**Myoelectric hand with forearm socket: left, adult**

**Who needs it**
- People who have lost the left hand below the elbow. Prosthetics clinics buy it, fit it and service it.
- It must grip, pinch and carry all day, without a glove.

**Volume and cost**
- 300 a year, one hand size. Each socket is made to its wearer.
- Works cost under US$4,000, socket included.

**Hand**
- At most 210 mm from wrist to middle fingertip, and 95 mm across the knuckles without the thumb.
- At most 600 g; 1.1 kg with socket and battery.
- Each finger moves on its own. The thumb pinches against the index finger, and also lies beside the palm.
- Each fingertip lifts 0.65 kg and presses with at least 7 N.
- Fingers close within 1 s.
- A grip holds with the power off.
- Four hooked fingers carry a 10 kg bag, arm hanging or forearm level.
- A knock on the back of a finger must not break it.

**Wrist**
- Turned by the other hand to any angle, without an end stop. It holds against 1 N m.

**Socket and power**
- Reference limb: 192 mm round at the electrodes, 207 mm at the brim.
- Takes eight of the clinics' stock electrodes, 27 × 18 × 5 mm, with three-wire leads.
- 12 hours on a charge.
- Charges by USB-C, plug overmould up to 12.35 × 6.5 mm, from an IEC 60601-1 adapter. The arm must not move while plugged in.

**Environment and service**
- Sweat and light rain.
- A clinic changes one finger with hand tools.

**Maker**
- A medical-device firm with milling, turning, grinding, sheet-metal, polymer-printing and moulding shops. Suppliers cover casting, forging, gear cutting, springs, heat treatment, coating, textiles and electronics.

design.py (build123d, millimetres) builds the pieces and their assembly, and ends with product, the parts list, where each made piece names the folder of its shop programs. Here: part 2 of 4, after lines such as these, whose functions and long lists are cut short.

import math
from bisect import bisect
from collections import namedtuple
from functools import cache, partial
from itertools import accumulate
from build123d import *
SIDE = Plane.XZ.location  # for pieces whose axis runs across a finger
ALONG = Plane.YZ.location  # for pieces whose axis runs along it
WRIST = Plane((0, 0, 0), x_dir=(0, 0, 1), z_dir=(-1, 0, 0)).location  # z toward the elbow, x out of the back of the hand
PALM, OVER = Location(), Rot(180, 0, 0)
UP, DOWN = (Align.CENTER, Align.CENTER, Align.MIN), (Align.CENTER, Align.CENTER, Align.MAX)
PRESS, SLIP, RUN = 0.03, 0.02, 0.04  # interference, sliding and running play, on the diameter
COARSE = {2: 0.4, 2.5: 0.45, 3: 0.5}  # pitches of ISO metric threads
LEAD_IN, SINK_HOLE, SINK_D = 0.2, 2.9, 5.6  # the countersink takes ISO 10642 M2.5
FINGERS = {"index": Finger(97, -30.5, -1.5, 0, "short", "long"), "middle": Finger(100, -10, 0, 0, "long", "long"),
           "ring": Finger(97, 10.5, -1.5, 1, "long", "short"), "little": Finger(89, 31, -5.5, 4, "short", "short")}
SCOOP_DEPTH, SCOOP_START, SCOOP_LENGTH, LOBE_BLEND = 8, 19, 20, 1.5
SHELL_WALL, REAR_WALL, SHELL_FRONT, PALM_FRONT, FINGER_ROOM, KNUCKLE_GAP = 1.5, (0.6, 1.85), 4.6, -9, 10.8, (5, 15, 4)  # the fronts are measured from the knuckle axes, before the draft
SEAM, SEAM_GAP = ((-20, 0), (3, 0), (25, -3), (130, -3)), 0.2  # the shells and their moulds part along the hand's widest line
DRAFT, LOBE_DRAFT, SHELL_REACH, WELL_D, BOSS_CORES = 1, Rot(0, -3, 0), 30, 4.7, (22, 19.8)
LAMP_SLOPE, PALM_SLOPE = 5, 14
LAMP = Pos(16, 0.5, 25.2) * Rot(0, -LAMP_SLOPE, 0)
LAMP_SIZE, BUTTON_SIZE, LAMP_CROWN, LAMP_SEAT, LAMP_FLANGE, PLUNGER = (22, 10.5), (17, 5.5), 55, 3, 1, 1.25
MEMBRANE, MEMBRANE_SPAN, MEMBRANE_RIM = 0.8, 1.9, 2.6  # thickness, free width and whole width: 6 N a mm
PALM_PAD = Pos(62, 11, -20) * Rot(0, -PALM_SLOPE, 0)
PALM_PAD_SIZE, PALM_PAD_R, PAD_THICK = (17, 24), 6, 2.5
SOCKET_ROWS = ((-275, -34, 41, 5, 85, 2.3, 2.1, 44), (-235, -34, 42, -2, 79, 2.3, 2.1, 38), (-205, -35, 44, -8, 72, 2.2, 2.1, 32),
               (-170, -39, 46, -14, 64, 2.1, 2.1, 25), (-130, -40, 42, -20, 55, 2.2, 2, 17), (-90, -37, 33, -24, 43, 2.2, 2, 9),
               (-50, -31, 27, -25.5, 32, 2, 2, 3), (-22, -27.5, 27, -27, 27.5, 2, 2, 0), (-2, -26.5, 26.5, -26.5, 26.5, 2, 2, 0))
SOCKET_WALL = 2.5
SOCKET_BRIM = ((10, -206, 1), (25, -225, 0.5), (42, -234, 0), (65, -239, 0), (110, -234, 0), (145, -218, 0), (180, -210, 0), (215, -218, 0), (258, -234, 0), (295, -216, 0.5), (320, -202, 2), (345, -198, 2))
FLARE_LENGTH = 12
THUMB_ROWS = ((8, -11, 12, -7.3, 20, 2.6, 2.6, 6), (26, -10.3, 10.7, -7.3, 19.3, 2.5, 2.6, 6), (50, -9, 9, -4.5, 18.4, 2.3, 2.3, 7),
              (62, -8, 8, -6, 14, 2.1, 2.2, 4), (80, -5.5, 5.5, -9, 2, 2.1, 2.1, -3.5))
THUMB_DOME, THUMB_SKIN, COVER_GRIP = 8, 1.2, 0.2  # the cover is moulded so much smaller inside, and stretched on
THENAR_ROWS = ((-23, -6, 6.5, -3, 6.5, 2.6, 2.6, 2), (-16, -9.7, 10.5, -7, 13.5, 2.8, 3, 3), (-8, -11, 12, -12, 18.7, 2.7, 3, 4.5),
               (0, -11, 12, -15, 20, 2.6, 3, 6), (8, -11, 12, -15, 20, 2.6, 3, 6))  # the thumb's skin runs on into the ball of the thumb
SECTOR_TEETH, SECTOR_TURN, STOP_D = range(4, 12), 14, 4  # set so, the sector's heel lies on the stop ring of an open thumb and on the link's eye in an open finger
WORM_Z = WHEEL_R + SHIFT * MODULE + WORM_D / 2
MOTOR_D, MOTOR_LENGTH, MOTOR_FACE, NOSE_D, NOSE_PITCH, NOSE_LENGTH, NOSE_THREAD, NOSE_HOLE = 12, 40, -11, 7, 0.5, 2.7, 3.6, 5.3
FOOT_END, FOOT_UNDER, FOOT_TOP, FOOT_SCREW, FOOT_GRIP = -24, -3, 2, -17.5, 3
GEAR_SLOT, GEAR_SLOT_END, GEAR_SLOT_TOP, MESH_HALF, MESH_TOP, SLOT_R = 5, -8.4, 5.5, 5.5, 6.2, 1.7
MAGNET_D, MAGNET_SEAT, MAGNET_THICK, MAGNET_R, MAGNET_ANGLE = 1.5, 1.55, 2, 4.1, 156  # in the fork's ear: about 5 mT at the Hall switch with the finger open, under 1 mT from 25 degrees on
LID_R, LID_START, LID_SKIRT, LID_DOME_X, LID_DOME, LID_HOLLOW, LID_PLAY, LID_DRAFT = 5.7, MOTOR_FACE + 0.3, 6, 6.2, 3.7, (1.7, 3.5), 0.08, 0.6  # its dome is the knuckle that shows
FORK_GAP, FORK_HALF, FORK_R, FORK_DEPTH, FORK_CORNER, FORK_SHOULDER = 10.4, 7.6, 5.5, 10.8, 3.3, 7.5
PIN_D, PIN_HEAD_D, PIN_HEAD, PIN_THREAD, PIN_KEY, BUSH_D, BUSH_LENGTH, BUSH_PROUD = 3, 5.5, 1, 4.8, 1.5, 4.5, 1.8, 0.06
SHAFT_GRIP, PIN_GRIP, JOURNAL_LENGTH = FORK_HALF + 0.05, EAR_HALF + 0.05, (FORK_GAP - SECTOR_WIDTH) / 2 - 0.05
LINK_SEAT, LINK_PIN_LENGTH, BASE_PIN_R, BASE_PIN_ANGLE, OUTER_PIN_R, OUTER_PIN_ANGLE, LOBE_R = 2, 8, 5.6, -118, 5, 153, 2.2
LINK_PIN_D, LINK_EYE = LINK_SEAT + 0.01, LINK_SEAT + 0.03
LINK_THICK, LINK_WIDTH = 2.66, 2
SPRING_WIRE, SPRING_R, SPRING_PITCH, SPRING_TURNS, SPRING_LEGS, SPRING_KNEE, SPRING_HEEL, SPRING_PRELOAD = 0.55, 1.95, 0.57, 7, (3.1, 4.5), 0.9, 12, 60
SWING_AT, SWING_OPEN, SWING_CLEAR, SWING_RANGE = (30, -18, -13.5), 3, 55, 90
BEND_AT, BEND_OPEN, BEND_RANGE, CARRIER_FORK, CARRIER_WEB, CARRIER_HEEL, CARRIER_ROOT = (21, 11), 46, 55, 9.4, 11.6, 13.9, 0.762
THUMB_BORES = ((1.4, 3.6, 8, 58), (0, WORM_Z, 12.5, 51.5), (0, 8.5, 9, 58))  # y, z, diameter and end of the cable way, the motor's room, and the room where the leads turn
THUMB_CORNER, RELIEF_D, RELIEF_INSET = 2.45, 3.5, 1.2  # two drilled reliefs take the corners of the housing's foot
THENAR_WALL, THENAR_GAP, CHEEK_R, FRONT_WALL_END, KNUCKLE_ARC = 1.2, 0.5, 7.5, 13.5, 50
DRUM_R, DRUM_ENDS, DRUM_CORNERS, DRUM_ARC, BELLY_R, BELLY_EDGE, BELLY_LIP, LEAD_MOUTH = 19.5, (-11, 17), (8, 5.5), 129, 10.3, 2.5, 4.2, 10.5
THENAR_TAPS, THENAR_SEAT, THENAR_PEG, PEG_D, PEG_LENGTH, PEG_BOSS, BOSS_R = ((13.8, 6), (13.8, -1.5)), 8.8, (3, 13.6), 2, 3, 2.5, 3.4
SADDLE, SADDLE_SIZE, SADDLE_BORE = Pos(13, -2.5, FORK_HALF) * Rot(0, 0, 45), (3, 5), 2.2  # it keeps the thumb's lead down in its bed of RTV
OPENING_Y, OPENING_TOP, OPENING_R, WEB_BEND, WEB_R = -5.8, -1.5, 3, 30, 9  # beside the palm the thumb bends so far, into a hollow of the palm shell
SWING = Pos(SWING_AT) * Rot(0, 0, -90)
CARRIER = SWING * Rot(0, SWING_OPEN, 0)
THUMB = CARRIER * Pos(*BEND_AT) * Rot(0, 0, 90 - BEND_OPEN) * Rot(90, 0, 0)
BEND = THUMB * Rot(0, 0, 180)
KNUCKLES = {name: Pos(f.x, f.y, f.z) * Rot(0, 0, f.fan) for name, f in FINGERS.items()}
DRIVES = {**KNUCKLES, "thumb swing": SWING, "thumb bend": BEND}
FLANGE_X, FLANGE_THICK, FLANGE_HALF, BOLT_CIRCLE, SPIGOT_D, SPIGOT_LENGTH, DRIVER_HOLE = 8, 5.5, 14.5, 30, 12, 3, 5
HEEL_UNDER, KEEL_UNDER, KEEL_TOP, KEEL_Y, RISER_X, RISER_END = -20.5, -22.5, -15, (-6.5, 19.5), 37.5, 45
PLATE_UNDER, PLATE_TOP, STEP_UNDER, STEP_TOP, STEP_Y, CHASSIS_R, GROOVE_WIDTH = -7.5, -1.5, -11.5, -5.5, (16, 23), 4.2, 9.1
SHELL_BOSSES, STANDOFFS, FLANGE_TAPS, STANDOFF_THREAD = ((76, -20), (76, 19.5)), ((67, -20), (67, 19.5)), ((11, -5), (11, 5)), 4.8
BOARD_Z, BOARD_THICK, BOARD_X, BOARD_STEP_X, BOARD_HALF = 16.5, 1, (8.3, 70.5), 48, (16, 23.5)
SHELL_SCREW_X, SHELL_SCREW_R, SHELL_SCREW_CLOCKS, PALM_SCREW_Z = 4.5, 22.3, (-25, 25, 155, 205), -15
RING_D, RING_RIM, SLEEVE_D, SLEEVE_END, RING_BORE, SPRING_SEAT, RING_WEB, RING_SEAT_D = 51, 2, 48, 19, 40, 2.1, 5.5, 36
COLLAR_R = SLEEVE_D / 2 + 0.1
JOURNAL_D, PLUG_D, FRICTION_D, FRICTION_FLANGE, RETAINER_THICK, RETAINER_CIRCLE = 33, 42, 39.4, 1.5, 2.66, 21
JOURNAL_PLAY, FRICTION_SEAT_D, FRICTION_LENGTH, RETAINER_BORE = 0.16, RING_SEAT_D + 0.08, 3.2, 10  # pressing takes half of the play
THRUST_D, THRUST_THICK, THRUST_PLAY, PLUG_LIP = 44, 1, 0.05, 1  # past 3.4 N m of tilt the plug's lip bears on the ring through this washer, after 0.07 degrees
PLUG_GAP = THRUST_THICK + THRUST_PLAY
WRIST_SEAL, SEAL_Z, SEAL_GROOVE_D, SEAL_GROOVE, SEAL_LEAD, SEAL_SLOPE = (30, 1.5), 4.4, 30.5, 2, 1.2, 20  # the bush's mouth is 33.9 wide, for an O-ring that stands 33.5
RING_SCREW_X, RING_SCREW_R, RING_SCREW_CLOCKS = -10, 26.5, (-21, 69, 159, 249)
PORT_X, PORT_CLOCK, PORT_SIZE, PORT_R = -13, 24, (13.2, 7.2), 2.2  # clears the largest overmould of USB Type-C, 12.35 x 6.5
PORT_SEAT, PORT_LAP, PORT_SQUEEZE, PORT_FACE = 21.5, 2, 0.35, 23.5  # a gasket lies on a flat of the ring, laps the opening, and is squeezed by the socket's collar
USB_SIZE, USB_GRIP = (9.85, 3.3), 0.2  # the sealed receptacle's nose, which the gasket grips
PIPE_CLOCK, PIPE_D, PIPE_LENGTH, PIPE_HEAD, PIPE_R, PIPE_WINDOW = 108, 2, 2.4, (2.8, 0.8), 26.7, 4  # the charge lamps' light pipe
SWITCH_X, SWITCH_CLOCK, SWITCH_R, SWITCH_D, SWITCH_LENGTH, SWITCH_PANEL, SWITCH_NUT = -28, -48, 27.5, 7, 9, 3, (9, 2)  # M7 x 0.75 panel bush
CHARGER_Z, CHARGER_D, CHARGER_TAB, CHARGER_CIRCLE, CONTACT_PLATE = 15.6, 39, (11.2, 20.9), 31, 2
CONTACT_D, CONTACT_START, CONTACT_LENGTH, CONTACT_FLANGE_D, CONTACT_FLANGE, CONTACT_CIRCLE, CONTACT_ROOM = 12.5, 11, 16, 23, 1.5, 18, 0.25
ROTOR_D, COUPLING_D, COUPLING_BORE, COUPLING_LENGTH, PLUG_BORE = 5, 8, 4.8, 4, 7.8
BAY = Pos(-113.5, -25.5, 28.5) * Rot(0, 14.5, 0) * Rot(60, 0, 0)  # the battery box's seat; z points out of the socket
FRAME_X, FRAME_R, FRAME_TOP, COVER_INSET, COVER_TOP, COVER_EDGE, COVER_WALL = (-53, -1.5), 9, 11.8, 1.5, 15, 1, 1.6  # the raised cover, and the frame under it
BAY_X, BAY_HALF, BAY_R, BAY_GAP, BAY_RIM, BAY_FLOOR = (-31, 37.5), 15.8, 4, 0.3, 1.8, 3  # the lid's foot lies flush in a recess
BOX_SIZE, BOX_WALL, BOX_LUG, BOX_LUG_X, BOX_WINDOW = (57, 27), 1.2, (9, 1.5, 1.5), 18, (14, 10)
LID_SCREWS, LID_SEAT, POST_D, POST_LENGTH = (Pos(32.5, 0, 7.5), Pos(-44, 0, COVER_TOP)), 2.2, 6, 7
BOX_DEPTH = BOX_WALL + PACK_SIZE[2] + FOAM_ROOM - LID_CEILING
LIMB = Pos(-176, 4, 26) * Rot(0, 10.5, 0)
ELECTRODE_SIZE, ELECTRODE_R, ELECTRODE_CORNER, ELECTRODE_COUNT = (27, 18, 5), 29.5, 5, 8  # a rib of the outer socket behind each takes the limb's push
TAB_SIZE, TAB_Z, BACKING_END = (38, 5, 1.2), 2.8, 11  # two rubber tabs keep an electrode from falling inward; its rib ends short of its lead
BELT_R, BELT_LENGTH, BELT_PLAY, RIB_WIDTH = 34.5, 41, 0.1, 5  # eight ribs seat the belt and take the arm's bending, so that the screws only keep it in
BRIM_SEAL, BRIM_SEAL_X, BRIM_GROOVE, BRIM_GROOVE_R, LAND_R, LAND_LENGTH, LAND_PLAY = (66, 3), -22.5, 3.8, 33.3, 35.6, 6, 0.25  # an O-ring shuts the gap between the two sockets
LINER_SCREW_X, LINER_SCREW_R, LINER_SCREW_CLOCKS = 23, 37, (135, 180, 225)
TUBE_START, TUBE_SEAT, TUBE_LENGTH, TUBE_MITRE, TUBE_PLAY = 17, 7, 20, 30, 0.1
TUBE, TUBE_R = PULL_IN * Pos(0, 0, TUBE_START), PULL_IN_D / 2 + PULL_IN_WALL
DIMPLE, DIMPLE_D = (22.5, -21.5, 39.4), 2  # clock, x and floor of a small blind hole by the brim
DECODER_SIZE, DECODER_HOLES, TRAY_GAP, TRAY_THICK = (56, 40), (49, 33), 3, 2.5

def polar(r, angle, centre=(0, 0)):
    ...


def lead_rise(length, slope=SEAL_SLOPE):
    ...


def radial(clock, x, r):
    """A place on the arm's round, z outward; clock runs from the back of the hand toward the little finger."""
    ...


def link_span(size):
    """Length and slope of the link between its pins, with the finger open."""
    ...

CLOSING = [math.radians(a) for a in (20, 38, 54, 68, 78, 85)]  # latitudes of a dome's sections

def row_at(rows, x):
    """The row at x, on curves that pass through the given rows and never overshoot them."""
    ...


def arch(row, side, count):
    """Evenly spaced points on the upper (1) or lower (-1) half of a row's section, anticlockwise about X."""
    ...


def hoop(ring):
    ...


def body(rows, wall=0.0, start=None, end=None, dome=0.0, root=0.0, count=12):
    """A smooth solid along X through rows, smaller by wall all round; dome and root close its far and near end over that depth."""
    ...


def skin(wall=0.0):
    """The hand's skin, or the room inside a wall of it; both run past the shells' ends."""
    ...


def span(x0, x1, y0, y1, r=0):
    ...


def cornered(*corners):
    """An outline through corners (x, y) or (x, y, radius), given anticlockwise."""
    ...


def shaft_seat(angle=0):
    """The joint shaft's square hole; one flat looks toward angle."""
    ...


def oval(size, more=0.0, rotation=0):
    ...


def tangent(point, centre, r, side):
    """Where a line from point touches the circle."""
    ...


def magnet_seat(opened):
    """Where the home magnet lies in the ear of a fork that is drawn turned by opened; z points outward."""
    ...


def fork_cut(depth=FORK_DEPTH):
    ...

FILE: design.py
def make_link(size):
    """A straight strut: it passes under the sector's hub and over the spring, and pushes the outer segment round."""
    length = link_span(size)[0]
    with BuildPart() as link:
        with BuildSketch() as outline:
            add(span(0, length, -LINK_WIDTH / 2, LINK_WIDTH / 2))
            with Locations((0, 0), (length, 0)) as eyes:
                Circle(STOP_D / 2)
            fillet([v for v in outline.vertices() if abs(v.Y) > LINK_WIDTH / 4], LINK_WIDTH / 2)
            with eyes:
                Circle(LINK_EYE / 2, mode=Mode.SUBTRACT)
        extrude(amount=LINK_THICK)
    return link.part


def make_long_link():
    return make_link("long")


def make_short_link():
    return make_link("short")


def make_link_pin():
    with BuildPart() as pin:
        Cylinder(LINK_PIN_D / 2, LINK_PIN_LENGTH, align=UP)
        chamfer(pin.edges().group_by(Axis.Z)[-1], LEAD_IN)
    return pin.part


def make_middle_pin():
    with BuildPart() as pin:
        Cylinder((PIN_D - RUN) / 2, 2 * PIN_GRIP)
        chamfer(pin.edges().group_by(Axis.Z)[-1], 0.15)
        with Locations((0, 0, -PIN_GRIP)):
            Cylinder(PIN_HEAD_D / 2, PIN_HEAD, align=DOWN)
        chamfer(pin.edges().group_by(Axis.Z)[0], 0.5)
        with Locations((0, 0, PIN_GRIP)):
            Cylinder(2 / 2, PIN_THREAD, align=DOWN, mode=Mode.SUBTRACT)  # M2
            Cylinder(1.6 / 2, PIN_THREAD + 1, align=DOWN, mode=Mode.SUBTRACT)
        with BuildSketch(Plane.XY.offset(-PIN_GRIP - PIN_HEAD)):
            RegularPolygon(PIN_KEY / 2, 6, major_radius=False)
        extrude(amount=PIN_KEY, mode=Mode.SUBTRACT)
        with Locations((0, 0, -PIN_GRIP - PIN_HEAD)):
            Cylinder(PIN_KEY / 2, PIN_KEY + 0.6, align=UP, mode=Mode.SUBTRACT)
    return pin.part


def make_middle_bush():
    with BuildPart() as bush:
        Cylinder((BUSH_D + PRESS) / 2, BUSH_LENGTH, align=UP)
        chamfer(bush.edges().group_by(Axis.Z)[-1], 0.3)
        Hole(PIN_D / 2)
    return bush.part


SPRING_TOE = OUTER_PIN_ANGLE + math.degrees(math.asin(((LINK_PIN_D + SPRING_WIRE) / 2 - SPRING_KNEE) / OUTER_PIN_R))  # where the short leg leaves the coil, to lie behind the pin
SPRING_WIND = round(360 * SPRING_TURNS + SPRING_TOE - SPRING_HEEL)
SPRING_HEIGHT = SPRING_PITCH * SPRING_WIND / 360


def make_return_spring():
    half = SPRING_WIRE / 2 + 0.01
    with BuildPart() as spring:
        revolve(Plane.XZ * span(SPRING_R - half, SPRING_R + half, -half, SPRING_HEIGHT + half, 0.15), Axis.Z)
        with BuildLine() as leg:
            knee = CenterArc((SPRING_R + SPRING_KNEE, 0), SPRING_KNEE, 180, 90)
            Line(knee @ 1, knee @ 1 + (SPRING_LEGS[0], 0))
        with BuildSketch(Plane.XZ), Locations((SPRING_R, 0)):
            Circle(SPRING_WIRE / 2)
        sweep(path=leg.wire())
        with Locations(Rot(0, 0, SPRING_WIND) * Pos(SPRING_R, 0, SPRING_HEIGHT) * SIDE):
            Cylinder(SPRING_WIRE / 2, SPRING_LEGS[1], align=DOWN)
    return spring.part


# ---------------------------------------------------------------- thumb
def carrier_plan():
    heel, neck, crook = (CARRIER_HEEL, -FORK_HALF), (BEND_AT[0] - 2.5, 1.5), (FORK_SHOULDER, FORK_HALF)
    rear, front = tangent(neck, BEND_AT, FORK_R, 1), tangent(crook, BEND_AT, FORK_R, -1)
    with BuildSketch() as outline:
        with BuildLine():
            Polyline(front, crook, (-FORK_R - 1, FORK_HALF), (-FORK_R - 1, -FORK_HALF), heel, neck, rear)
            ThreePointArc(rear, polar(FORK_R, 45, BEND_AT), front)
        make_face()
        fillet([outline.vertices().sort_by_distance((*p, 0))[0] for p in (heel, neck, crook)], FORK_CORNER)
    return outline.sketch


def carrier_side():
    end, half = BEND_AT[0] + FORK_R + 1, FORK_GAP / 2
    with BuildSketch() as outline:
        add(cornered((0, FORK_R), (0, -FORK_R), (FORK_SHOULDER, -FORK_R, FORK_CORNER), (FORK_DEPTH, -FORK_HALF), (end, -FORK_HALF), (end, -half), (CARRIER_WEB, -half, CARRIER_ROOT),
                     (CARRIER_WEB, half, CARRIER_ROOT), (end, half), (end, FORK_HALF), (FORK_DEPTH, FORK_HALF), (FORK_SHOULDER, FORK_R, FORK_CORNER)))
        Circle(FORK_R)
    return outline.sketch


CARRIER_MAGNETS = magnet_seat(SWING_OPEN), CARRIER.inverse() * BEND * magnet_seat(0)


def thenar_screws(height=THENAR_SEAT):
    """One screw holds the upper shell on the carrier, and two the lower one."""
    return [Pos(*THENAR_TAPS[0], height), *[Pos(x, y, -height) * OVER for x, y in THENAR_TAPS]]


def make_thumb_carrier():
    with BuildPart() as carrier:
        extrude(carrier_plan(), 10, both=True)
        extrude(Plane.XZ * carrier_side(), 20, both=True, mode=Mode.INTERSECT)
        extrude(fork_cut(CARRIER_FORK), 10, both=True, mode=Mode.SUBTRACT)
        extrude(Plane.XZ * shaft_seat(SWING_OPEN), 10, both=True, mode=Mode.SUBTRACT)
        extrude(Pos(*BEND_AT) * shaft_seat(270 - BEND_OPEN), 10, both=True, mode=Mode.SUBTRACT)
        with Locations(*CARRIER_MAGNETS):
            Cylinder(MAGNET_SEAT / 2, FORK_HALF, mode=Mode.SUBTRACT)
        with Locations(*thenar_screws(FORK_HALF)):
            Cylinder(2 / 2, FORK_HALF / 2, align=DOWN, mode=Mode.SUBTRACT)  # M2
    return carrier.part


def thumb_form():
    return body(THUMB_ROWS, dome=THUMB_DOME, count=16)


def thumb_core(start=None, less=0.0):
    return body(THUMB_ROWS, THUMB_SKIN + less, start=start, end=THUMB_ROWS[-1][0] - THUMB_SKIN, dome=THUMB_DOME - THUMB_SKIN, count=16)


def thumb_pockets():
    """Outlines seen from the rear, each with its end: the seat of the housing's foot, the cable way beside it, and room for the lid."""
    return [(span(-GROOVE_WIDTH / 2, GROOVE_WIDTH / 2, FOOT_UNDER, WORM_Z, THUMB_CORNER), 0.5 - FOOT_END), (span(0, 7.6, 0.6, 6.5, THUMB_CORNER), 4 - FOOT_END),
            (span(-LID_R - 0.2, LID_R + 0.2, LID_SKIRT - THUMB_CORNER, WORM_Z + 2, THUMB_CORNER), -MOTOR_FACE)]


def thumb_notch():
    """The drive's lead leaves by it."""
    return span(0, 17, 0.6, 5, SLOT_R)


FOOT_RELIEFS = [(side * (GROOVE_WIDTH / 2 - RELIEF_INSET), FOOT_UNDER + RELIEF_INSET, RELIEF_D, 1 - FOOT_END) for side in (1, -1)]
THUMB_SCREW = Pos(-FOOT_SCREW, 0, FOOT_UNDER - FOOT_GRIP) * OVER


def make_thumb_body():
    """50 N on its tip pries the screw with 340 N, which is 35 MPa in the floor."""
    with BuildPart() as thumb:
        add(thumb_core())
        for y, z, d, end in (*THUMB_BORES, *FOOT_RELIEFS):
            with Locations(Pos(0, y, z) * ALONG):
                Cylinder(d / 2, end, align=UP, mode=Mode.SUBTRACT)
        for outline, end in thumb_pockets():
            extrude(Plane.YZ * outline, end, mode=Mode.SUBTRACT)
        extrude(Plane.XZ.offset(-GROOVE_WIDTH / 2) * thumb_notch(), -8, mode=Mode.SUBTRACT)
        with Locations(THUMB_SCREW):
            add(countersink(3, FOOT_GRIP + 1), mode=Mode.SUBTRACT)
    return thumb.part


def make_thumb_cover():
    with BuildPart() as cover:
        add(thumb_form())
        add(thumb_core(THUMB_ROWS[0][0] - 1, COVER_GRIP), mode=Mode.SUBTRACT)
    return cover.part


def make_thumb_knuckle():
    """It sits on the bending drive's lid, against the thumb's body, and slides out of the ball of the thumb."""
    root, y0, y1, z0, z1, above, below, mid = THUMB_ROWS[0]
    inset, glue = THENAR_WALL + THENAR_GAP, 0.1
    crown = [*arch((0, y0 + inset, y1 - inset, z0, z1 - inset, above, below, mid), 1, 14), Vector(0, y0 + inset, mid)]
    with BuildSketch(Plane.YZ) as section:
        with BuildLine():
            Spline(*[(p.Y, p.Z) for p in crown], tangents=((0, 1), (0, -1)))
            Line((y0 + inset, mid), (y1 - inset, mid))
        make_face()
    with BuildPart() as seat:
        with BuildSketch() as outline:
            with Locations((-LID_DOME_X, 0)):
                Ellipse(LID_DOME + glue, LID_R + glue)
            add(span(-LID_DOME_X, root + 1, -LID_R - glue, LID_R + glue))
        extrude(amount=-WORM_Z)
        revolve(outline.sketch & span(-root - LID_DOME_X, root + 1, 0, 2 * LID_R), Axis.X, 180)
    with BuildPart() as knuckle:
        extrude(section.sketch, root, dir=(1, 0, 0))
        revolve(section.sketch, -Axis.Y, KNUCKLE_ARC)
        split(bisect_by=Plane.XY.offset(mid + glue))
        add(Pos(0, 0, WORM_Z) * seat.part, mode=Mode.SUBTRACT)
    return knuckle.part


def drum(wall=0.0):
    """Full above the carrier, where it shuts the palm as the thumb swings in; flat below, where it passes the keel."""
    (rear, front), r = DRUM_ENDS, DRUM_R - wall
    with BuildPart() as form:
        revolve(cornered((0, rear + wall), (0, front - wall), (-r, front - wall, DRUM_CORNERS[1] - wall), (-r, rear + wall, DRUM_CORNERS[0] - wall)), Axis.Y)
        belly = cornered((wall - BELLY_R, 0), (wall - BELLY_R, wall - BELLY_R, BELLY_R - wall - 0.01), (2 * r, wall - BELLY_R), (2 * r, 2 * r), (-2 * r, 2 * r), (-2 * r, 0))
        extrude(Plane.XZ * belly, 2 * front, both=True, mode=Mode.INTERSECT)
        fillet([edge for edge in form.edges().filter_by_position(Axis.Z, -BELLY_R - 1, -BELLY_R / 2) if edge.length < front], BELLY_EDGE - wall)
    return form.part


def thenar_plan():
    """It ends square behind the thumb's cover, and in a round cheek about the bending axis."""
    way, r, front = 90 - BEND_OPEN, CHEEK_R, DRUM_ENDS[1]
    mouth = polar(r, way, BEND_AT)
    with BuildSketch() as outline:
        add(cornered((-DRUM_R - 1, front), (-DRUM_R - 1, -2 * DRUM_R), polar(2 * DRUM_R, way - 90, mouth), mouth, (BEND_AT[0], front)))
        with Locations(BEND_AT):
            Circle(r)
    return outline.sketch


@cache
def whole_thenar():
    """Both shells of the ball of the thumb, before they are parted."""
    along, wall, front = CARRIER.inverse() * THUMB, THENAR_WALL, DRUM_ENDS[1]
    with BuildPart() as room:
        add(along * body(THENAR_ROWS, wall, start=THENAR_ROWS[0][0] + wall, end=THENAR_ROWS[-1][0] + 1))
        extrude(span(-DRUM_R, FRONT_WALL_END, front - wall, 2 * front), DRUM_R, both=True, mode=Mode.SUBTRACT)  # beyond the front wall the bending drive turns between the cheeks
        add(drum(wall))
        with Locations(*thenar_screws(FORK_HALF)):
            Cylinder(BOSS_R, DRUM_R, align=UP, mode=Mode.SUBTRACT)
        with BuildSketch(SADDLE * ALONG):
            add(span(-SADDLE_SIZE[1] / 2, SADDLE_SIZE[1] / 2, 0, DRUM_R))
            add(oval((2 * SADDLE_BORE, SADDLE_BORE), 0, 90), mode=Mode.SUBTRACT)
        extrude(amount=SADDLE_SIZE[0] / 2, both=True, mode=Mode.SUBTRACT)
        extrude(Pos(*THENAR_PEG) * span(-PEG_BOSS, PEG_BOSS, -PEG_BOSS, front, PEG_BOSS - 0.5), PEG_LENGTH, both=True, mode=Mode.SUBTRACT)
    with BuildPart() as ball:
        add(along * body(THENAR_ROWS))
        extrude(thenar_plan(), DRUM_R, both=True, mode=Mode.INTERSECT)
        add(drum())
        add(room.part, mode=Mode.SUBTRACT)
        with Locations(*thenar_screws()):
            Cylinder(4.5 / 2, DRUM_R, align=UP, mode=Mode.SUBTRACT)
            Cylinder(2.4 / 2, 2 * wall, align=DOWN, mode=Mode.SUBTRACT)
    return ball.part


def make_upper_thenar_shell():
    with BuildPart() as shell:
        add(whole_thenar())
        extrude(Plane.XZ * cornered((0, 0), (3 * DRUM_R, 0), (3 * DRUM_R, 2 * DRUM_R), polar(2 * DRUM_R, DRUM_ARC)), 2 * DRUM_R, both=True, mode=Mode.INTERSECT)
        with Locations(Rot(0, -SWING_OPEN, 0) * Pos(0, 0, WORM_Z) * ALONG):  # notch for the swing drive
            Cylinder(MOTOR_D / 2 + THENAR_GAP, DRUM_R, align=DOWN, mode=Mode.SUBTRACT)
        extrude(span(-DRUM_R, MOTOR_FACE + THENAR_GAP, -3.5, 3.5, 2), DRUM_R, mode=Mode.SUBTRACT)
        with BuildSketch(Plane.XZ.offset(-DRUM_ENDS[0])):  # the thumb's lead leaves toward the wrist
            Circle(LEAD_MOUTH)
        extrude(amount=-2 * THENAR_WALL, mode=Mode.SUBTRACT)
        with Locations(THENAR_PEG):
            Cylinder(PEG_D / 2 + 0.1, PEG_LENGTH, align=UP, mode=Mode.SUBTRACT)
    return shell.part


def make_lower_thenar_shell():
    half = LID_R + THENAR_GAP
    with BuildPart() as shell:
        add(whole_thenar())
        split(bisect_by=Plane.XY, keep=Keep.BOTTOM)
        extrude(span(-DRUM_R, BELLY_LIP, -half, half, 1.5), -DRUM_R, mode=Mode.SUBTRACT)  # slot for the swing drive
        with Locations(THENAR_PEG):
            Cylinder(PEG_D / 2, PEG_LENGTH, align=UP)
        chamfer(shell.edges().group_by(Axis.Z)[-1], 0.4)
    return shell.part


def thumb_opening():
    (x, y, _), (rear, front), gap = SWING_AT, DRUM_ENDS, THENAR_GAP - 0.1
    with BuildSketch() as outline:
        add(span(x + rear - gap, x + front + gap, -60, OPENING_Y, OPENING_R))
        with Locations((x + BEND_AT[1], y - BEND_AT[0])):
            Circle(CHEEK_R + gap)
    return outline.sketch


def thumb_hollow(more=0.0):
    """Where the thumb lies when it is bent beside the palm."""
    _, y0, y1, z0, z1, *_ = THUMB_ROWS[0]
    more += THENAR_GAP
    with BuildPart() as hollow:
        extrude(THUMB * Rot(0, WEB_BEND, 0) * Pos(-2, 0, 0) * ALONG * span(y0 - SHELL_REACH, y1 + more, z0 - more, z1, WEB_R + more), 36)
    return hollow.part


# ---------------------------------------------------------------- palm
def sink_radius(d):
    return 1.12 * d + 0.05


def countersink(d, depth, wider=0.0):
    """The room of an ISO 10642 screw whose head's top lies at z = 0."""
    head, shank = sink_radius(d), d / 2 + 0.2
    with BuildPart() as room:
        revolve(Plane.XZ * cornered((0, -depth), (shank, -depth), (shank, shank - head + 0.05), (head + wider, 0.05 + wider), (head + wider, 9), (0, 9)), Axis.Z)
    return room.part


def chassis_plan():
    r, front = CHASSIS_R, FINGERS["index"].x + PALM_FRONT - 2
    step_front = FINGERS["little"].x + PALM_FRONT - 2.5
    return cornered((FLANGE_X, -FLANGE_HALF), (FLANGE_X + FLANGE_THICK, -FLANGE_HALF), (18, KEEL_Y[0], r), (49, KEEL_Y[0], r), (69, -37, 3),
                    (front, -37, 1), (front, STEP_Y[0] + 1), (step_front + 3, STEP_Y[0] + 4, r), (step_front, STEP_Y[1] + 2, r), (step_front, 36.3, 1), (61, 35.3, 3), (50, KEEL_Y[1], r),
                    (21, KEEL_Y[1], r), (FLANGE_X + FLANGE_THICK + 2, FLANGE_HALF, r), (FLANGE_X, FLANGE_HALF))


def chassis_pockets():
    """Outlines milled from above, each with its floor."""
    groove = span(FOOT_END - CHASSIS_R - 0.3, -4, -GROOVE_WIDTH / 2, GROOVE_WIDTH / 2, CHASSIS_R)
    return [(span(FLANGE_X + FLANGE_THICK, 96, -46, 46, 5), PLATE_TOP), (span(FLANGE_X + FLANGE_THICK, RISER_X, -22, 26, 5), KEEL_TOP), (span(42, 88, STEP_Y[1], 44, 5), STEP_TOP),
            *[(Pos(0, 0, -place.position.Z) * place * groove, place.position.Z + FOOT_UNDER) for place in (*KNUCKLES.values(), SWING)]]


def chassis_bosses():
    """What stands below the plate, each with its underside: the keel, the foot of the flange, and the little finger's step."""
    keel = cornered((0, KEEL_Y[0] - 1), (RISER_END, KEEL_Y[0] - 1), (RISER_END, 24), (24, 24), (0, 4))
    return [(keel, KEEL_UNDER), (span(0, RISER_X, -20, 24), HEEL_UNDER), (span(58.5, 78.8, STEP_Y[0] - 1, 44, 3), STEP_UNDER)]


def drive_screws():
    """The swing drive's screw is longer, and goes through the whole keel."""
    return {name: place * Pos(FOOT_SCREW, 0, KEEL_UNDER - SWING_AT[2] if place is SWING else FOOT_UNDER - FOOT_GRIP) * OVER for name, place in DRIVES.items()}

def make_chassis():
    with BuildPart() as chassis:
        extrude(Plane.XY.offset(PLATE_UNDER) * chassis_plan(), BOARD_Z - PLATE_UNDER)
        for outline, under in chassis_bosses():
            extrude(Plane.XY.offset(under) * (outline & chassis_plan()), PLATE_UNDER - under, dir=(0, 0, 1))
        for outline, floor in chassis_pockets():
            extrude(Pos(0, 0, floor) * outline, 40, mode=Mode.SUBTRACT)
        with Locations(Pos(FLANGE_X, 0, 0) * ALONG):
            Cylinder(SPIGOT_D / 2, FLANGE_THICK, align=UP, mode=Mode.SUBTRACT)
            with PolarLocations(BOLT_CIRCLE / 2, 4, 45):
                Cylinder(3.4 / 2, FLANGE_THICK, align=UP, mode=Mode.SUBTRACT)
        with Locations(Pos(RISER_END, *WRIST_SCREWS[-1]) * ALONG):  # a straight driver reaches the wrist screw behind the riser
            Cylinder(DRIVER_HOLE / 2, RISER_END - RISER_X, align=DOWN, mode=Mode.SUBTRACT)
        with Locations(*list(drive_screws().values())[:5]):
            add(countersink(3, 2 * FOOT_GRIP + 1, 1.35), mode=Mode.SUBTRACT)
        with Locations(*SHELL_BOSSES):
            Hole(2.4 / 2)
        with Locations(*[(x, y, PLATE_TOP) for x, y in STANDOFFS], *[(x, y, BOARD_Z) for x, y in FLANGE_TAPS]):
            Cylinder(2 / 2, STANDOFF_THREAD, align=DOWN, mode=Mode.SUBTRACT)  # M2
            Cylinder(1.6 / 2, STANDOFF_THREAD + 1.4, align=DOWN, mode=Mode.SUBTRACT)
    return chassis.part


def shell_plan(wall, blend):
    """The hand seen from above: it ends in a rounded lobe at each knuckle."""
    fingers = list(FINGERS.values())
    with BuildSketch() as outline:
        add(span(-5, 84, -50, 50))
        for name, f in FINGERS.items():
            add(span(70, f.x + SHELL_FRONT - wall, f.y - 11 - 2 * (name == "index"), f.y + 11 + 2 * (name == "little") - 0.8 * wall * (name == "ring"), 6))
        fillet([outline.vertices().sort_by_distance((min(a.x, b.x), (a.y + b.y) / 2, 0))[0] for a, b in zip(fingers, fingers[1:])], blend)
    return outline.sketch


def behind(x):
    """All that lies behind a face of the shells' rear wall."""
    lean = lead_rise(SHELL_REACH, DRAFT)
    with BuildPart() as block:
        extrude(Plane.XZ * cornered((-10, -SHELL_REACH), (x + lean, -SHELL_REACH), (x, 0), (x + lean, SHELL_REACH), (-10, SHELL_REACH)), 60, both=True)
    return block.part


def drafted(y0, y1, top, r=0):
    """A section that widens downward from its top."""
    lean, corner = lead_rise(2 * SHELL_REACH, DRAFT), (top, r) if r else (top,)
    return cornered((y0 - lean, top - 2 * SHELL_REACH), (y1 + lean, top - 2 * SHELL_REACH), (y1, *corner), (y0, *corner))


def palm_front(name, wall=0.0):
    return KNUCKLES[name] * Pos(PALM_FRONT - wall, 0, 0) * Rot(0, DRAFT, 0) * ALONG


def half_space(side, gap=SEAM_GAP):
    line = [(x, z + side * gap / 2) for x, z in SEAM]
    with BuildPart() as half:
        extrude(Plane.XZ * cornered(*[*line, (SEAM[-1][0], side * 50), (SEAM[0][0], side * 50)][::side]), 60, both=True)
    return half.part


def shell_screws():
    return [radial(clock, SHELL_SCREW_X, SHELL_SCREW_R) for clock in SHELL_SCREW_CLOCKS]


@cache
def shell_form():
    """The hand's outside, rounded over along its knuckles, with the seats of its screws and its pad."""
    with BuildPart() as form:
        extrude(LOBE_DRAFT * shell_plan(0, LOBE_BLEND), 40, both=True)
        add(skin(), mode=Mode.INTERSECT)
        fillet(form.faces().sort_by(SortBy.AREA)[-1].edges().filter_by_position(Axis.X, 80, 120), LOBE_BLEND)
        add(behind(REAR_WALL[0]), mode=Mode.SUBTRACT)
        add(thumb_hollow(), mode=Mode.SUBTRACT)
        extrude(PALM_PAD * palm_pad_outline(0.2), -PAD_THICK, taper=-PALM_SLOPE - DRAFT, mode=Mode.SUBTRACT)
        for place in shell_screws():
            add(screw_well(place), mode=Mode.SUBTRACT)
        with Locations(*[Pos(x, y, PALM_SCREW_Z) * OVER for x, y in SHELL_BOSSES]):
            Cone(4.3 / 2, 4.3 / 2 + lead_rise(8, DRAFT), 8, align=UP, mode=Mode.SUBTRACT)
    return form.part


def screw_well(place):
    """It runs along the mould's pull down to the slanted seat of a screw, and leans out where the screw comes in."""
    with BuildPart() as well:
        with Locations((place * Pos(0, 0, 1)).position):
            Cylinder(WELL_D / 2, 10)
        split(bisect_by=Plane(place))
        with Locations(place):
            Cylinder(4.1 / 2, 6, align=UP)
    return well.part


@cache
def shell_room():
    """The hand's inside, with the openings for the wrist, the thumb, the light ring and the screws."""
    wells = [(place * Pos(0, 0, 1)).position for place in shell_screws()]
    with BuildPart() as room:
        extrude(LOBE_DRAFT * shell_plan(SHELL_WALL, SHELL_WALL / 2), 40, both=True)
        add(behind(REAR_WALL[1]), mode=Mode.SUBTRACT)
        with Locations(*[Pos(well) * (PALM if well.Z > 0 else OVER) for well in wells]):  # bosses that sit on the wrist plug
            Cone(WELL_D / 2 + 1, WELL_D / 2 + 1 + lead_rise(12, DRAFT), 12, mode=Mode.SUBTRACT)
        extrude(LAMP * Pos(0, 0, -LAMP_SEAT) * oval(LAMP_SIZE, SHELL_WALL, 90), 8, taper=-LAMP_SLOPE - DRAFT, mode=Mode.SUBTRACT)
        extrude(PALM_PAD * Pos(0, 0, SHELL_WALL) * palm_pad_outline(SHELL_WALL), -8, taper=-PALM_SLOPE - DRAFT, mode=Mode.SUBTRACT)
        for name, f in FINGERS.items():  # front wall of the palm
            extrude(palm_front(name, SHELL_WALL) * drafted(-FINGER_ROOM - SHELL_WALL, KNUCKLE_GAP[1] + SHELL_WALL, min(FOOT_UNDER - 0.3, PLATE_UNDER - f.z)), 30, mode=Mode.SUBTRACT)
        for (x, y), under in zip(SHELL_BOSSES, (PLATE_UNDER, STEP_UNDER)):
            for place, r in ((Pos(x, y, PLATE_TOP), 2.9), (Pos(x, y, under) * OVER, 3.1)):
                with Locations(place):
                    Cone(r, r + lead_rise(SHELL_REACH, 0.6 * DRAFT), SHELL_REACH, align=UP, mode=Mode.SUBTRACT)
        extrude(Pos(*SHELL_BOSSES[1]) * ALONG * drafted(-1.2, 2.2, STEP_UNDER - 0.5), 4, mode=Mode.SUBTRACT)  # a web ties the nearer boss to the front wall
        extrude(Plane.XY.offset(KEEL_UNDER - 0.1) * span(SWING_AT[0] + DRUM_ENDS[0] + OPENING_R, RISER_END, OPENING_Y - 1, OPENING_Y + SHELL_WALL), -6, taper=-DRAFT, mode=Mode.SUBTRACT)  # a rib under the keel
        add(thumb_hollow(SHELL_WALL) & half_space(-1, 0), mode=Mode.SUBTRACT)
        add(skin(SHELL_WALL), mode=Mode.INTERSECT)
        roots = room.faces().sort_by(SortBy.AREA)[-1].edges().filter_by_position(Axis.Z, -SHELL_REACH, PLATE_UNDER - 2).filter_by_position(Axis.X, 72, 95)
        fillet([edge for edge in roots if edge.is_closed or edge.center().X > 80], SHELL_WALL / 2)
        with Locations(ALONG):
            Cylinder(PLUG_D / 2 + 0.1, FLANGE_X + 1, align=UP)
            Cylinder(THRUST_D / 2 + 0.2, PLUG_GAP + PLUG_LIP + 0.3, align=UP)
        extrude(Plane.XY.offset(-SHELL_REACH) * thumb_opening(), SHELL_REACH + OPENING_TOP, taper=-DRAFT)
        with Locations(KNUCKLES["index"] * Pos(MOTOR_FACE, 0, WORM_Z) * ALONG):  # relief for the outermost motor
            Cylinder(MOTOR_D / 2 + 0.2, MOTOR_LENGTH + 0.5, align=DOWN)
        extrude(LAMP * Pos(0, 0, 1) * oval(LAMP_SIZE, 0, 90), -2 * LAMP_SEAT, taper=-LAMP_SLOPE - DRAFT)
        with Locations(*[(place * Pos(0, 0, -0.6)).position for place in shell_screws()]):
            Cylinder(2.7 / 2, 5)
        with Locations(*[(x, y, PALM_SCREW_Z - 1) for x, y in SHELL_BOSSES]):
            Cone(2.4 / 2, 2.4 / 2 + lead_rise(10, DRAFT), 10, align=UP)
        for (x, y), depth in zip(SHELL_BOSSES, BOSS_CORES):
            with Locations((x, y, PLATE_TOP)):
                Cylinder(3 / 2, 9)  # for M2 inserts
                Cone(2.9 / 2, 2.9 / 2 - lead_rise(depth, DRAFT / 2), depth, align=UP)
    return room.part


@cache
def finger_ways():
    """Room for each knuckle's lid, for its finger's fork, for the closed finger, and the gap to the next knuckle."""
    with BuildPart() as ways:
        for name, f in FINGERS.items():
            with BuildSketch(palm_front(name)):
                add(drafted(-LID_R - 0.4, LID_R + 0.4, WORM_Z + LID_R + 0.4, LID_R + 0.3))
                add(drafted(-FORK_HALF - 1, FORK_HALF + 1, LID_SKIRT + 0.3, 1))
                add(drafted(-FINGER_ROOM, KNUCKLE_GAP[1], SEAM[-1][1] - f.z))
                if name != "little":
                    add(drafted(*KNUCKLE_GAP))
            extrude(amount=20, dir=Plane(KNUCKLES[name]).x_dir)
    return ways.part


@cache
def whole_shell():
    """Both shells, before they are parted."""
    with BuildPart() as shell:
        add(shell_form())
        add(finger_ways(), mode=Mode.SUBTRACT)
        add(shell_room(), mode=Mode.SUBTRACT)
    return shell.part


def make_back_shell():
    with BuildPart() as shell:
        add(whole_shell())
        add(half_space(1), mode=Mode.INTERSECT)
    return shell.part


def make_palm_shell():
    with BuildPart() as shell:
        add(whole_shell())
        add(half_space(-1), mode=Mode.INTERSECT)
    return shell.part


def palm_pad_outline(more=0.0):
    x, y = (size / 2 + more for size in PALM_PAD_SIZE)
    return span(-x, x, -y, y, PALM_PAD_R + more)


def make_palm_pad():
    with BuildPart() as pad:
        extrude(palm_pad_outline(), PAD_THICK)
    return pad.part


def make_light_ring():
    with BuildPart() as ring:
        extrude(Plane.XY.offset(-LAMP_SEAT) * oval(LAMP_SIZE, 0, 90), LAMP_SEAT + 1)
        extrude(Plane.XY.offset(-LAMP_SEAT) * oval(LAMP_SIZE, 2, 90), -LAMP_FLANGE)
        with Locations(Pos(0, 0, -LAMP_CROWN) * ALONG):
            Cylinder(LAMP_CROWN, 20, mode=Mode.INTERSECT)
        extrude(oval(BUTTON_SIZE, 0.25, 90), 6, both=True, mode=Mode.SUBTRACT)
        extrude(Plane.XY.offset(-LAMP_SEAT - LAMP_FLANGE) * oval(BUTTON_SIZE, MEMBRANE_SPAN, 90), 0.3, mode=Mode.SUBTRACT)
    return ring.part


def make_button():
    """A rubber key; its membrane seals it to the light ring and lets it reach the switch below."""
    under = -LAMP_SEAT - LAMP_FLANGE
    with BuildPart() as button:
        extrude(Plane.XY.offset(under) * oval(BUTTON_SIZE, 0, 90), 1 - under)
        extrude(Plane.XY.offset(under) * oval(BUTTON_SIZE, MEMBRANE_RIM, 90), -MEMBRANE)
        with Locations(Pos(0, 0, -LAMP_CROWN) * ALONG):
            Cylinder(LAMP_CROWN, 20, mode=Mode.INTERSECT)
        with Locations((0, 0, under)):
            Cylinder(1.2, PLUNGER, align=DOWN)
    return button.part


def make_motor_board():
    (x0, x1), (narrow, wide) = BOARD_X, BOARD_HALF
    with BuildPart() as board:
        with BuildSketch():
            add(cornered((x0, -narrow, 3), (BOARD_STEP_X, -narrow, 1), (BOARD_STEP_X, -wide, 2), (x1, -wide, 3), (x1, wide, 3), (BOARD_STEP_X, wide, 2), (BOARD_STEP_X, narrow, 1), (x0, narrow, 3)))
            with Locations(*STANDOFFS, *FLANGE_TAPS):
                Circle(2.2 / 2, mode=Mode.SUBTRACT)
        extrude(amount=BOARD_THICK)
    return board.part


# ---------------------------------------------------------------- wrist
def on_circle(d, count, first=0):
    return [polar(d / 2, first + k * 360 / count) for k in range(count)]


CARRIER_SCREWS = on_circle((SLEEVE_D + RING_BORE) / 2, 3, PORT_CLOCK + 60)
CHARGER_SCREWS = on_circle(CHARGER_CIRCLE, 3, PORT_CLOCK + 60)
RETAINER_SCREWS = on_circle(RETAINER_CIRCLE, 3)
WRIST_SCREWS = on_circle(BOLT_CIRCLE, 4, 45)
CONTACT_SCREWS = on_circle(CONTACT_CIRCLE, 3, PORT_CLOCK + 60)
JOURNAL_END = RING_WEB + FRICTION_FLANGE
ROTOR_END = JOURNAL_END - COUPLING_LENGTH
PORT, PORT_START = Rot(0, 0, PORT_CLOCK), -PORT_X - PORT_SIZE[1] / 2
PIPE = radial(PIPE_CLOCK, PORT_X, PIPE_R)


def port_notch():
    return PORT * span(RING_BORE / 2 - 5, SLEEVE_D / 2 + 4, -PORT_SIZE[0] / 2 - 0.2, PORT_SIZE[0] / 2 + 0.2, FORK_CORNER)


def port_flat():
    return PORT * span(PORT_SEAT, SLEEVE_D, -SLEEVE_D / 2, SLEEVE_D / 2)


def make_wrist_ring():
    with BuildPart() as ring:
        Cylinder(RING_D / 2, RING_RIM, align=UP)
        Cylinder(SLEEVE_D / 2, SLEEVE_END, align=UP)
        chamfer(ring.edges().group_by(Axis.Z)[0] + ring.edges().group_by(Axis.Z)[-1], 0.4)
        Hole(RING_SEAT_D / 2)
        Cylinder(RING_BORE / 2, SPRING_SEAT, align=UP, mode=Mode.SUBTRACT)
        with Locations((0, 0, RING_WEB)):
            Cylinder(RING_BORE / 2, SLEEVE_END, align=UP, mode=Mode.SUBTRACT)
        extrude(Pos(0, 0, PORT_START) * port_notch(), SLEEVE_END, mode=Mode.SUBTRACT)
        extrude(Pos(0, 0, PORT_START - PORT_LAP) * port_flat(), SLEEVE_END, mode=Mode.SUBTRACT)
        with Locations(WRIST.inverse() * PIPE):
            Cylinder(PIPE_WINDOW / 2, 8, align=DOWN, mode=Mode.SUBTRACT)
        with Locations(*[WRIST.inverse() * radial(clock, RING_SCREW_X, SLEEVE_D / 2) for clock in RING_SCREW_CLOCKS]):
            Cylinder(2.5 / 2, 10, mode=Mode.SUBTRACT)  # M2.5
        with Locations(*[(x, y, SLEEVE_END) for x, y in CARRIER_SCREWS]):
            Cylinder(2 / 2, 4, align=DOWN, mode=Mode.SUBTRACT)  # M2
            Cylinder(1.6 / 2, 5, align=DOWN, mode=Mode.SUBTRACT)
    return ring.part


def make_port_gasket():
    """It shuts the port round the receptacle; its leading edge is chamfered for the socket's collar."""
    half, start = PORT_SIZE[0] / 2 + PORT_LAP, PORT_START - PORT_LAP
    with BuildPart() as gasket:
        with Locations((0, 0, start)):
            Cylinder(COLLAR_R + PORT_SQUEEZE, SLEEVE_END - start, align=UP, rotation=(0, 0, 180))
        chamfer(gasket.edges().group_by(Axis.Z)[-1], 2 * PORT_SQUEEZE)
        extrude(span(PORT_SEAT, SLEEVE_D, -half, half), SLEEVE_END, mode=Mode.INTERSECT)
        extrude(Pos(PORT_FACE, 0, -PORT_X) * ALONG * centred(PORT_SIZE, PORT_R), 2, mode=Mode.SUBTRACT)
        extrude(Pos(PORT_SEAT, 0, CHARGER_Z - BOARD_THICK - USB_SIZE[1] / 2) * ALONG * centred(USB_SIZE, 0.8, -USB_GRIP), 4, mode=Mode.SUBTRACT)
    return gasket.part


def plug_threads():
    """Places, size and depth of the threads for chassis, retainer and shells."""
    return (([Pos(x, y, -FLANGE_X) * OVER for x, y in WRIST_SCREWS], 3, 5.4), ([Pos(x, y, JOURNAL_END) for x, y in RETAINER_SCREWS], 2.5, 4.5),
            ([WRIST.inverse() * radial(clock, SHELL_SCREW_X, PLUG_D / 2) for clock in SHELL_SCREW_CLOCKS], 2, 4.5))


def make_wrist_plug():
    with BuildPart() as plug:
        with Locations((0, 0, -FLANGE_X)):
            Cylinder(PLUG_D / 2, FLANGE_X - PLUG_GAP, align=UP)
            Cylinder((JOURNAL_D - JOURNAL_PLAY) / 2, FLANGE_X + JOURNAL_END, align=UP)
            Cylinder((SPIGOT_D - RUN) / 2, SPIGOT_LENGTH, align=DOWN)
        with Locations((0, 0, -PLUG_GAP)):
            Cylinder(THRUST_D / 2, PLUG_LIP, align=DOWN)
        chamfer(plug.edges().group_by(Axis.Z)[0] + plug.edges().group_by(Axis.Z)[-1], 0.5)
        revolve(Plane.XZ * span(SEAL_GROOVE_D / 2, JOURNAL_D, SEAL_Z - SEAL_GROOVE / 2, SEAL_Z + SEAL_GROOVE / 2), Axis.Z, mode=Mode.SUBTRACT)
        Hole(PLUG_BORE / 2)
        for places, d, deep in plug_threads():
            with Locations(*places):
                Cylinder(d / 2, deep, align=DOWN, mode=Mode.SUBTRACT)
                Cylinder((d - COARSE[d]) / 2, deep + 1, align=DOWN, mode=Mode.SUBTRACT)
    return plug.part


def make_friction_bush():
    with BuildPart() as bush:
        Cylinder(FRICTION_D / 2, FRICTION_FLANGE, align=DOWN)
        Cylinder(FRICTION_SEAT_D / 2, FRICTION_LENGTH, align=UP)
        chamfer(bush.edges().group_by(Axis.Z)[-1], 0.3)
        with Locations((0, 0, FRICTION_LENGTH)):
            CounterSinkHole(JOURNAL_D / 2, JOURNAL_D / 2 + lead_rise(SEAL_LEAD), counter_sink_angle=2 * SEAL_SLOPE)
    return bush.part


def make_thrust_washer():
    with BuildPart() as washer:
        Cylinder(THRUST_D / 2, THRUST_THICK, align=UP)
        Hole(JOURNAL_D / 2)
    return washer.part


def make_wrist_retainer():
    with BuildPart() as retainer:
        Cylinder(FRICTION_D / 2, RETAINER_THICK, align=UP)
        Hole(RETAINER_BORE / 2)
        with Locations(*[(x, y, RETAINER_THICK) for x, y in RETAINER_SCREWS]):
            CounterSinkHole(SINK_HOLE / 2, SINK_D / 2, counter_sink_angle=90)
    return retainer.part


def make_contact_carrier():
    with BuildPart() as carrier:
        with BuildSketch():
            Circle(SLEEVE_D / 2 - 0.1)
            with Locations(*CARRIER_SCREWS):
                Circle(2.2 / 2, mode=Mode.SUBTRACT)
            with PolarLocations(14, 3, PORT_CLOCK):
                RectangleRounded(10, 13, 3, mode=Mode.SUBTRACT)
        extrude(amount=CONTACT_PLATE)
        with Locations(*CHARGER_SCREWS):
            Cylinder(3, SLEEVE_END - CHARGER_Z, align=DOWN)
        with Locations(*CONTACT_SCREWS):
            Cylinder(2.6, 2.3, align=DOWN)
        extrude(PORT * span(PORT_SEAT - 2, PORT_SEAT, -PORT_SIZE[0] / 2, PORT_SIZE[0] / 2), PORT_START + PORT_SIZE[1] + 0.3 - SLEEVE_END)  # backs the port's gasket
        Hole(CONTACT_D / 2 + CONTACT_ROOM)
        with Locations(*CHARGER_SCREWS, *CONTACT_SCREWS):
            Hole(3 / 2)  # for M2 inserts
    return carrier.part


CHARGER = WRIST * Pos(0, 0, CHARGER_Z) * Rot(0, 0, PORT_CLOCK) * OVER  # its x runs out through the port


def make_charging_board():
    with BuildPart() as board:
        with BuildSketch() as outline:
            Circle(CHARGER_D / 2)
            add(span(0, CHARGER_TAB[1], -CHARGER_TAB[0] / 2, CHARGER_TAB[0] / 2))
            fillet(outline.vertices().filter_by_position(Axis.X, CHARGER_D / 4, CHARGER_D / 2), 0.5)
            Circle(CONTACT_D / 2 + 2 * CONTACT_ROOM, mode=Mode.SUBTRACT)
            with Locations(*on_circle(CHARGER_CIRCLE, 3, 60)):
                Circle(2.2 / 2, mode=Mode.SUBTRACT)
        extrude(amount=BOARD_THICK)
    return board.part


# ---------------------------------------------------------------- socket
def centred(size, r, more=0.0):
    return span(-size[0] / 2 - more, size[0] / 2 + more, -size[1] / 2 - more, size[1] / 2 + more, r)


def electrode_places():
    return [LIMB * radial((k + 3.5) * 360 / ELECTRODE_COUNT, 0, ELECTRODE_R) for k in range(ELECTRODE_COUNT)]


def mid_wall(rows, wall, brim, clock, x=None):
    """The point amid a socket's wall at x, or at its brim."""
    _, edge, flare = row_at([(c + turn, *rest) for turn in (-360, 0, 360) for c, *rest in brim], clock)
    x, y0, y1, z0, z1, above, below, mid = row_at(rows, edge if x is None else x)
    up, across = polar(1, clock)
    high, power = (z1 - mid, above) if up > 0 else (mid - z0, below)
    r = (abs(2 * across / (y1 - y0 - wall)) ** power + abs(up / (high - wall / 2)) ** power) ** (-1 / power) + flare * max(1 - (x - edge) / FLARE_LENGTH, 0) ** 2
    return Vector(x, (y0 + y1) / 2 + r * across, mid + r * up)


def brimmed(rows, wall, brim, count, dome=0.0):
    """A socket's wall, from its flared and fully rounded brim to the last row, where it is open or closed by a dome."""
    point, end, clocks = partial(mid_wall, rows, wall, brim), rows[-1][0], range(-157, 203, 5)

    def across(clock, share):
        """A point amid the wall, and half the wall from there outward and toward the elbow."""
        edge = point(clock)
        x = edge.X + share * (end - edge.X)
        normal = (point(clock, x + 0.1) - point(clock, x - 0.1)).cross(point(clock + 0.1, x) - point(clock - 0.1, x)).normalized()
        back = normal.cross(point(clock + 0.1) - point(clock - 0.1)).normalized()
        return point(clock, x), Vector(0, normal.Y, normal.Z) * (wall / 2 / (1 - normal.X ** 2)), back * (wall / 2)

    grid = [[across(clock, (k / count) ** 1.4) for clock in clocks] for k in range(count + 1)]
    sides = [[[p + out * side for p, out, _ in ring] for ring in grid] for side in (1, -1)]
    for rings, depth in zip(sides, (dome, dome - wall)):
        rings += [[Vector(end + depth * math.sin(a), p.Y * math.cos(a), p.Z * math.cos(a)) for p in rings[count]] for a in CLOSING if dome]
    rim = [[p + out * polar(1, a)[0] + back * polar(1, a)[1] for p, out, back in grid[0]] for a in range(0, 181, 30)]
    ends = [hoop(rings[-1]) for rings in sides]
    faces = [Shell.make_loft([hoop(ring) for ring in rings]).face() for rings in (*sides, rim)]
    return Solid(Shell([*faces, *(map(Face, ends) if dome else [Face(ends[0], ends[1:])])]))


def box_lugs(more=0.0):
    """The battery box hangs in the recess by two lugs on each side."""
    length, reach = BOX_LUG[0] / 2 + more, BOX_SIZE[1] / 2 + BOX_LUG[1] + more
    return [span(x - length, x + length, -reach, reach) for x in (-BOX_LUG_X, BOX_LUG_X)]


def bay_outline(more=0.0):
    return span(BAY_X[0] - more, BAY_X[1] + more, -BAY_HALF - more, BAY_HALF + more, BAY_R + more)


def frame_outline(less=0.0):
    return span(FRAME_X[0] + less, FRAME_X[1] - less, less - BAY_HALF, BAY_HALF - less, FRAME_R - less)


def make_outer_socket():
    core = body(SOCKET_ROWS, SOCKET_WALL / 2, count=18)
    start, end, seat = BRIM_SEAL_X - LAND_LENGTH / 2, BRIM_SEAL_X + LAND_LENGTH / 2, BELT_R + BELT_PLAY
    with BuildPart() as bore:  # the O-ring's land and the belt's seat, each with its lead-in
        revolve(cornered((start - 2, 0), (BELT_LENGTH, 0), (BELT_LENGTH, seat), (end + 2.5, seat), (end + 0.5, LAND_R), (start + 1, LAND_R), (start - 2, LAND_R + lead_rise(3))), Axis.X)
    with BuildPart() as ribs:
        for k in range(2 * ELECTRODE_COUNT):  # in turn under the belt and behind an electrode
            extrude(LIMB * radial(k * 180 / ELECTRODE_COUNT, 0, BELT_R - 1) * span(BRIM_SEAL_X, BACKING_END if k % 2 else BELT_LENGTH / 2 + 6, -RIB_WIDTH / 2, RIB_WIDTH / 2), 12)
        with Locations(LIMB * Pos(start - 1.5, 0, 0) * ALONG):
            Cylinder(BELT_R + 10, LAND_LENGTH + 1.5, align=UP)
        add(LIMB * bore.part, mode=Mode.SUBTRACT)
        extrude(BAY * Pos(0, 0, -BAY_FLOOR) * bay_outline(BAY_RIM), COVER_TOP)  # floor and rim of the lid's recess
        with Locations(*[LIMB * radial(clock, LINER_SCREW_X, BELT_R) for clock in LINER_SCREW_CLOCKS]):
            Cylinder(4.5, 12, align=UP)
        with Locations(radial(SWITCH_CLOCK, SWITCH_X, SWITCH_R - SWITCH_PANEL)):  # seat of the switch's nut
            Cylinder(5.5, 5, align=UP)
        add(core, mode=Mode.INTERSECT)
    with BuildPart() as socket:
        add(brimmed(SOCKET_ROWS, SOCKET_WALL, SOCKET_BRIM, 22))
        add(ribs.part)
        extrude(BAY * bay_outline(BAY_GAP), COVER_TOP, mode=Mode.SUBTRACT)
        extrude(BAY * centred(BOX_SIZE, 2, 0.25), -BOX_DEPTH - 0.3, mode=Mode.SUBTRACT)
        for lug in box_lugs(0.25):
            extrude(BAY * lug, -BOX_LUG[2], mode=Mode.SUBTRACT)
        with Locations(WRIST * Pos(0, 0, SLEEVE_END)):  # collar round the wrist ring
            Cylinder(RING_D / 2, SLEEVE_END - RING_RIM, align=DOWN)
            Cylinder(COLLAR_R, SLEEVE_END, align=DOWN, mode=Mode.SUBTRACT)
        extrude(radial(PORT_CLOCK, PORT_X, RING_BORE / 2) * centred(PORT_SIZE[::-1], PORT_R), 10, mode=Mode.SUBTRACT)
        with Locations(radial(SWITCH_CLOCK, SWITCH_X, SWITCH_R)):
            Cylinder(SWITCH_D / 2 + 0.05, 10, mode=Mode.SUBTRACT)
            Cylinder(SWITCH_D / 2 + 0.9, 5, align=UP, mode=Mode.SUBTRACT)
        with Locations(*[radial(clock, RING_SCREW_X, RING_SCREW_R) for clock in RING_SCREW_CLOCKS], *[LIMB * radial(clock, LINER_SCREW_X, LINER_SCREW_R) for clock in LINER_SCREW_CLOCKS]):
            add(countersink(2.5, 4), mode=Mode.SUBTRACT)
        with Locations(*[BAY * screw * Pos(0, 0, -LID_SEAT) for screw in LID_SCREWS]):
            Cylinder(POST_D / 2, POST_LENGTH, align=DOWN)
            Cylinder(3.5 / 2, 5, align=DOWN, mode=Mode.SUBTRACT)  # for M2.5 inserts
        with Locations(TUBE):
            Cylinder(TUBE_R + TUBE_PLAY, 2 * TUBE_LENGTH, align=UP, mode=Mode.SUBTRACT)
        with Locations(PIPE):
            Cylinder(PIPE_D / 2, 8, mode=Mode.SUBTRACT)
            Cylinder(PIPE_HEAD[0] / 2 + 0.1, 2, align=UP, mode=Mode.SUBTRACT)
        with Locations(LIMB * radial(*DIMPLE)):
            Cylinder(DIMPLE_D / 2, 3, align=UP, mode=Mode.SUBTRACT)
    return socket.part


def decoder_screws():
    return [(a * DECODER_HOLES[0] / 2, b * DECODER_HOLES[1] / 2) for a in (1, -1) for b in (1, -1)]
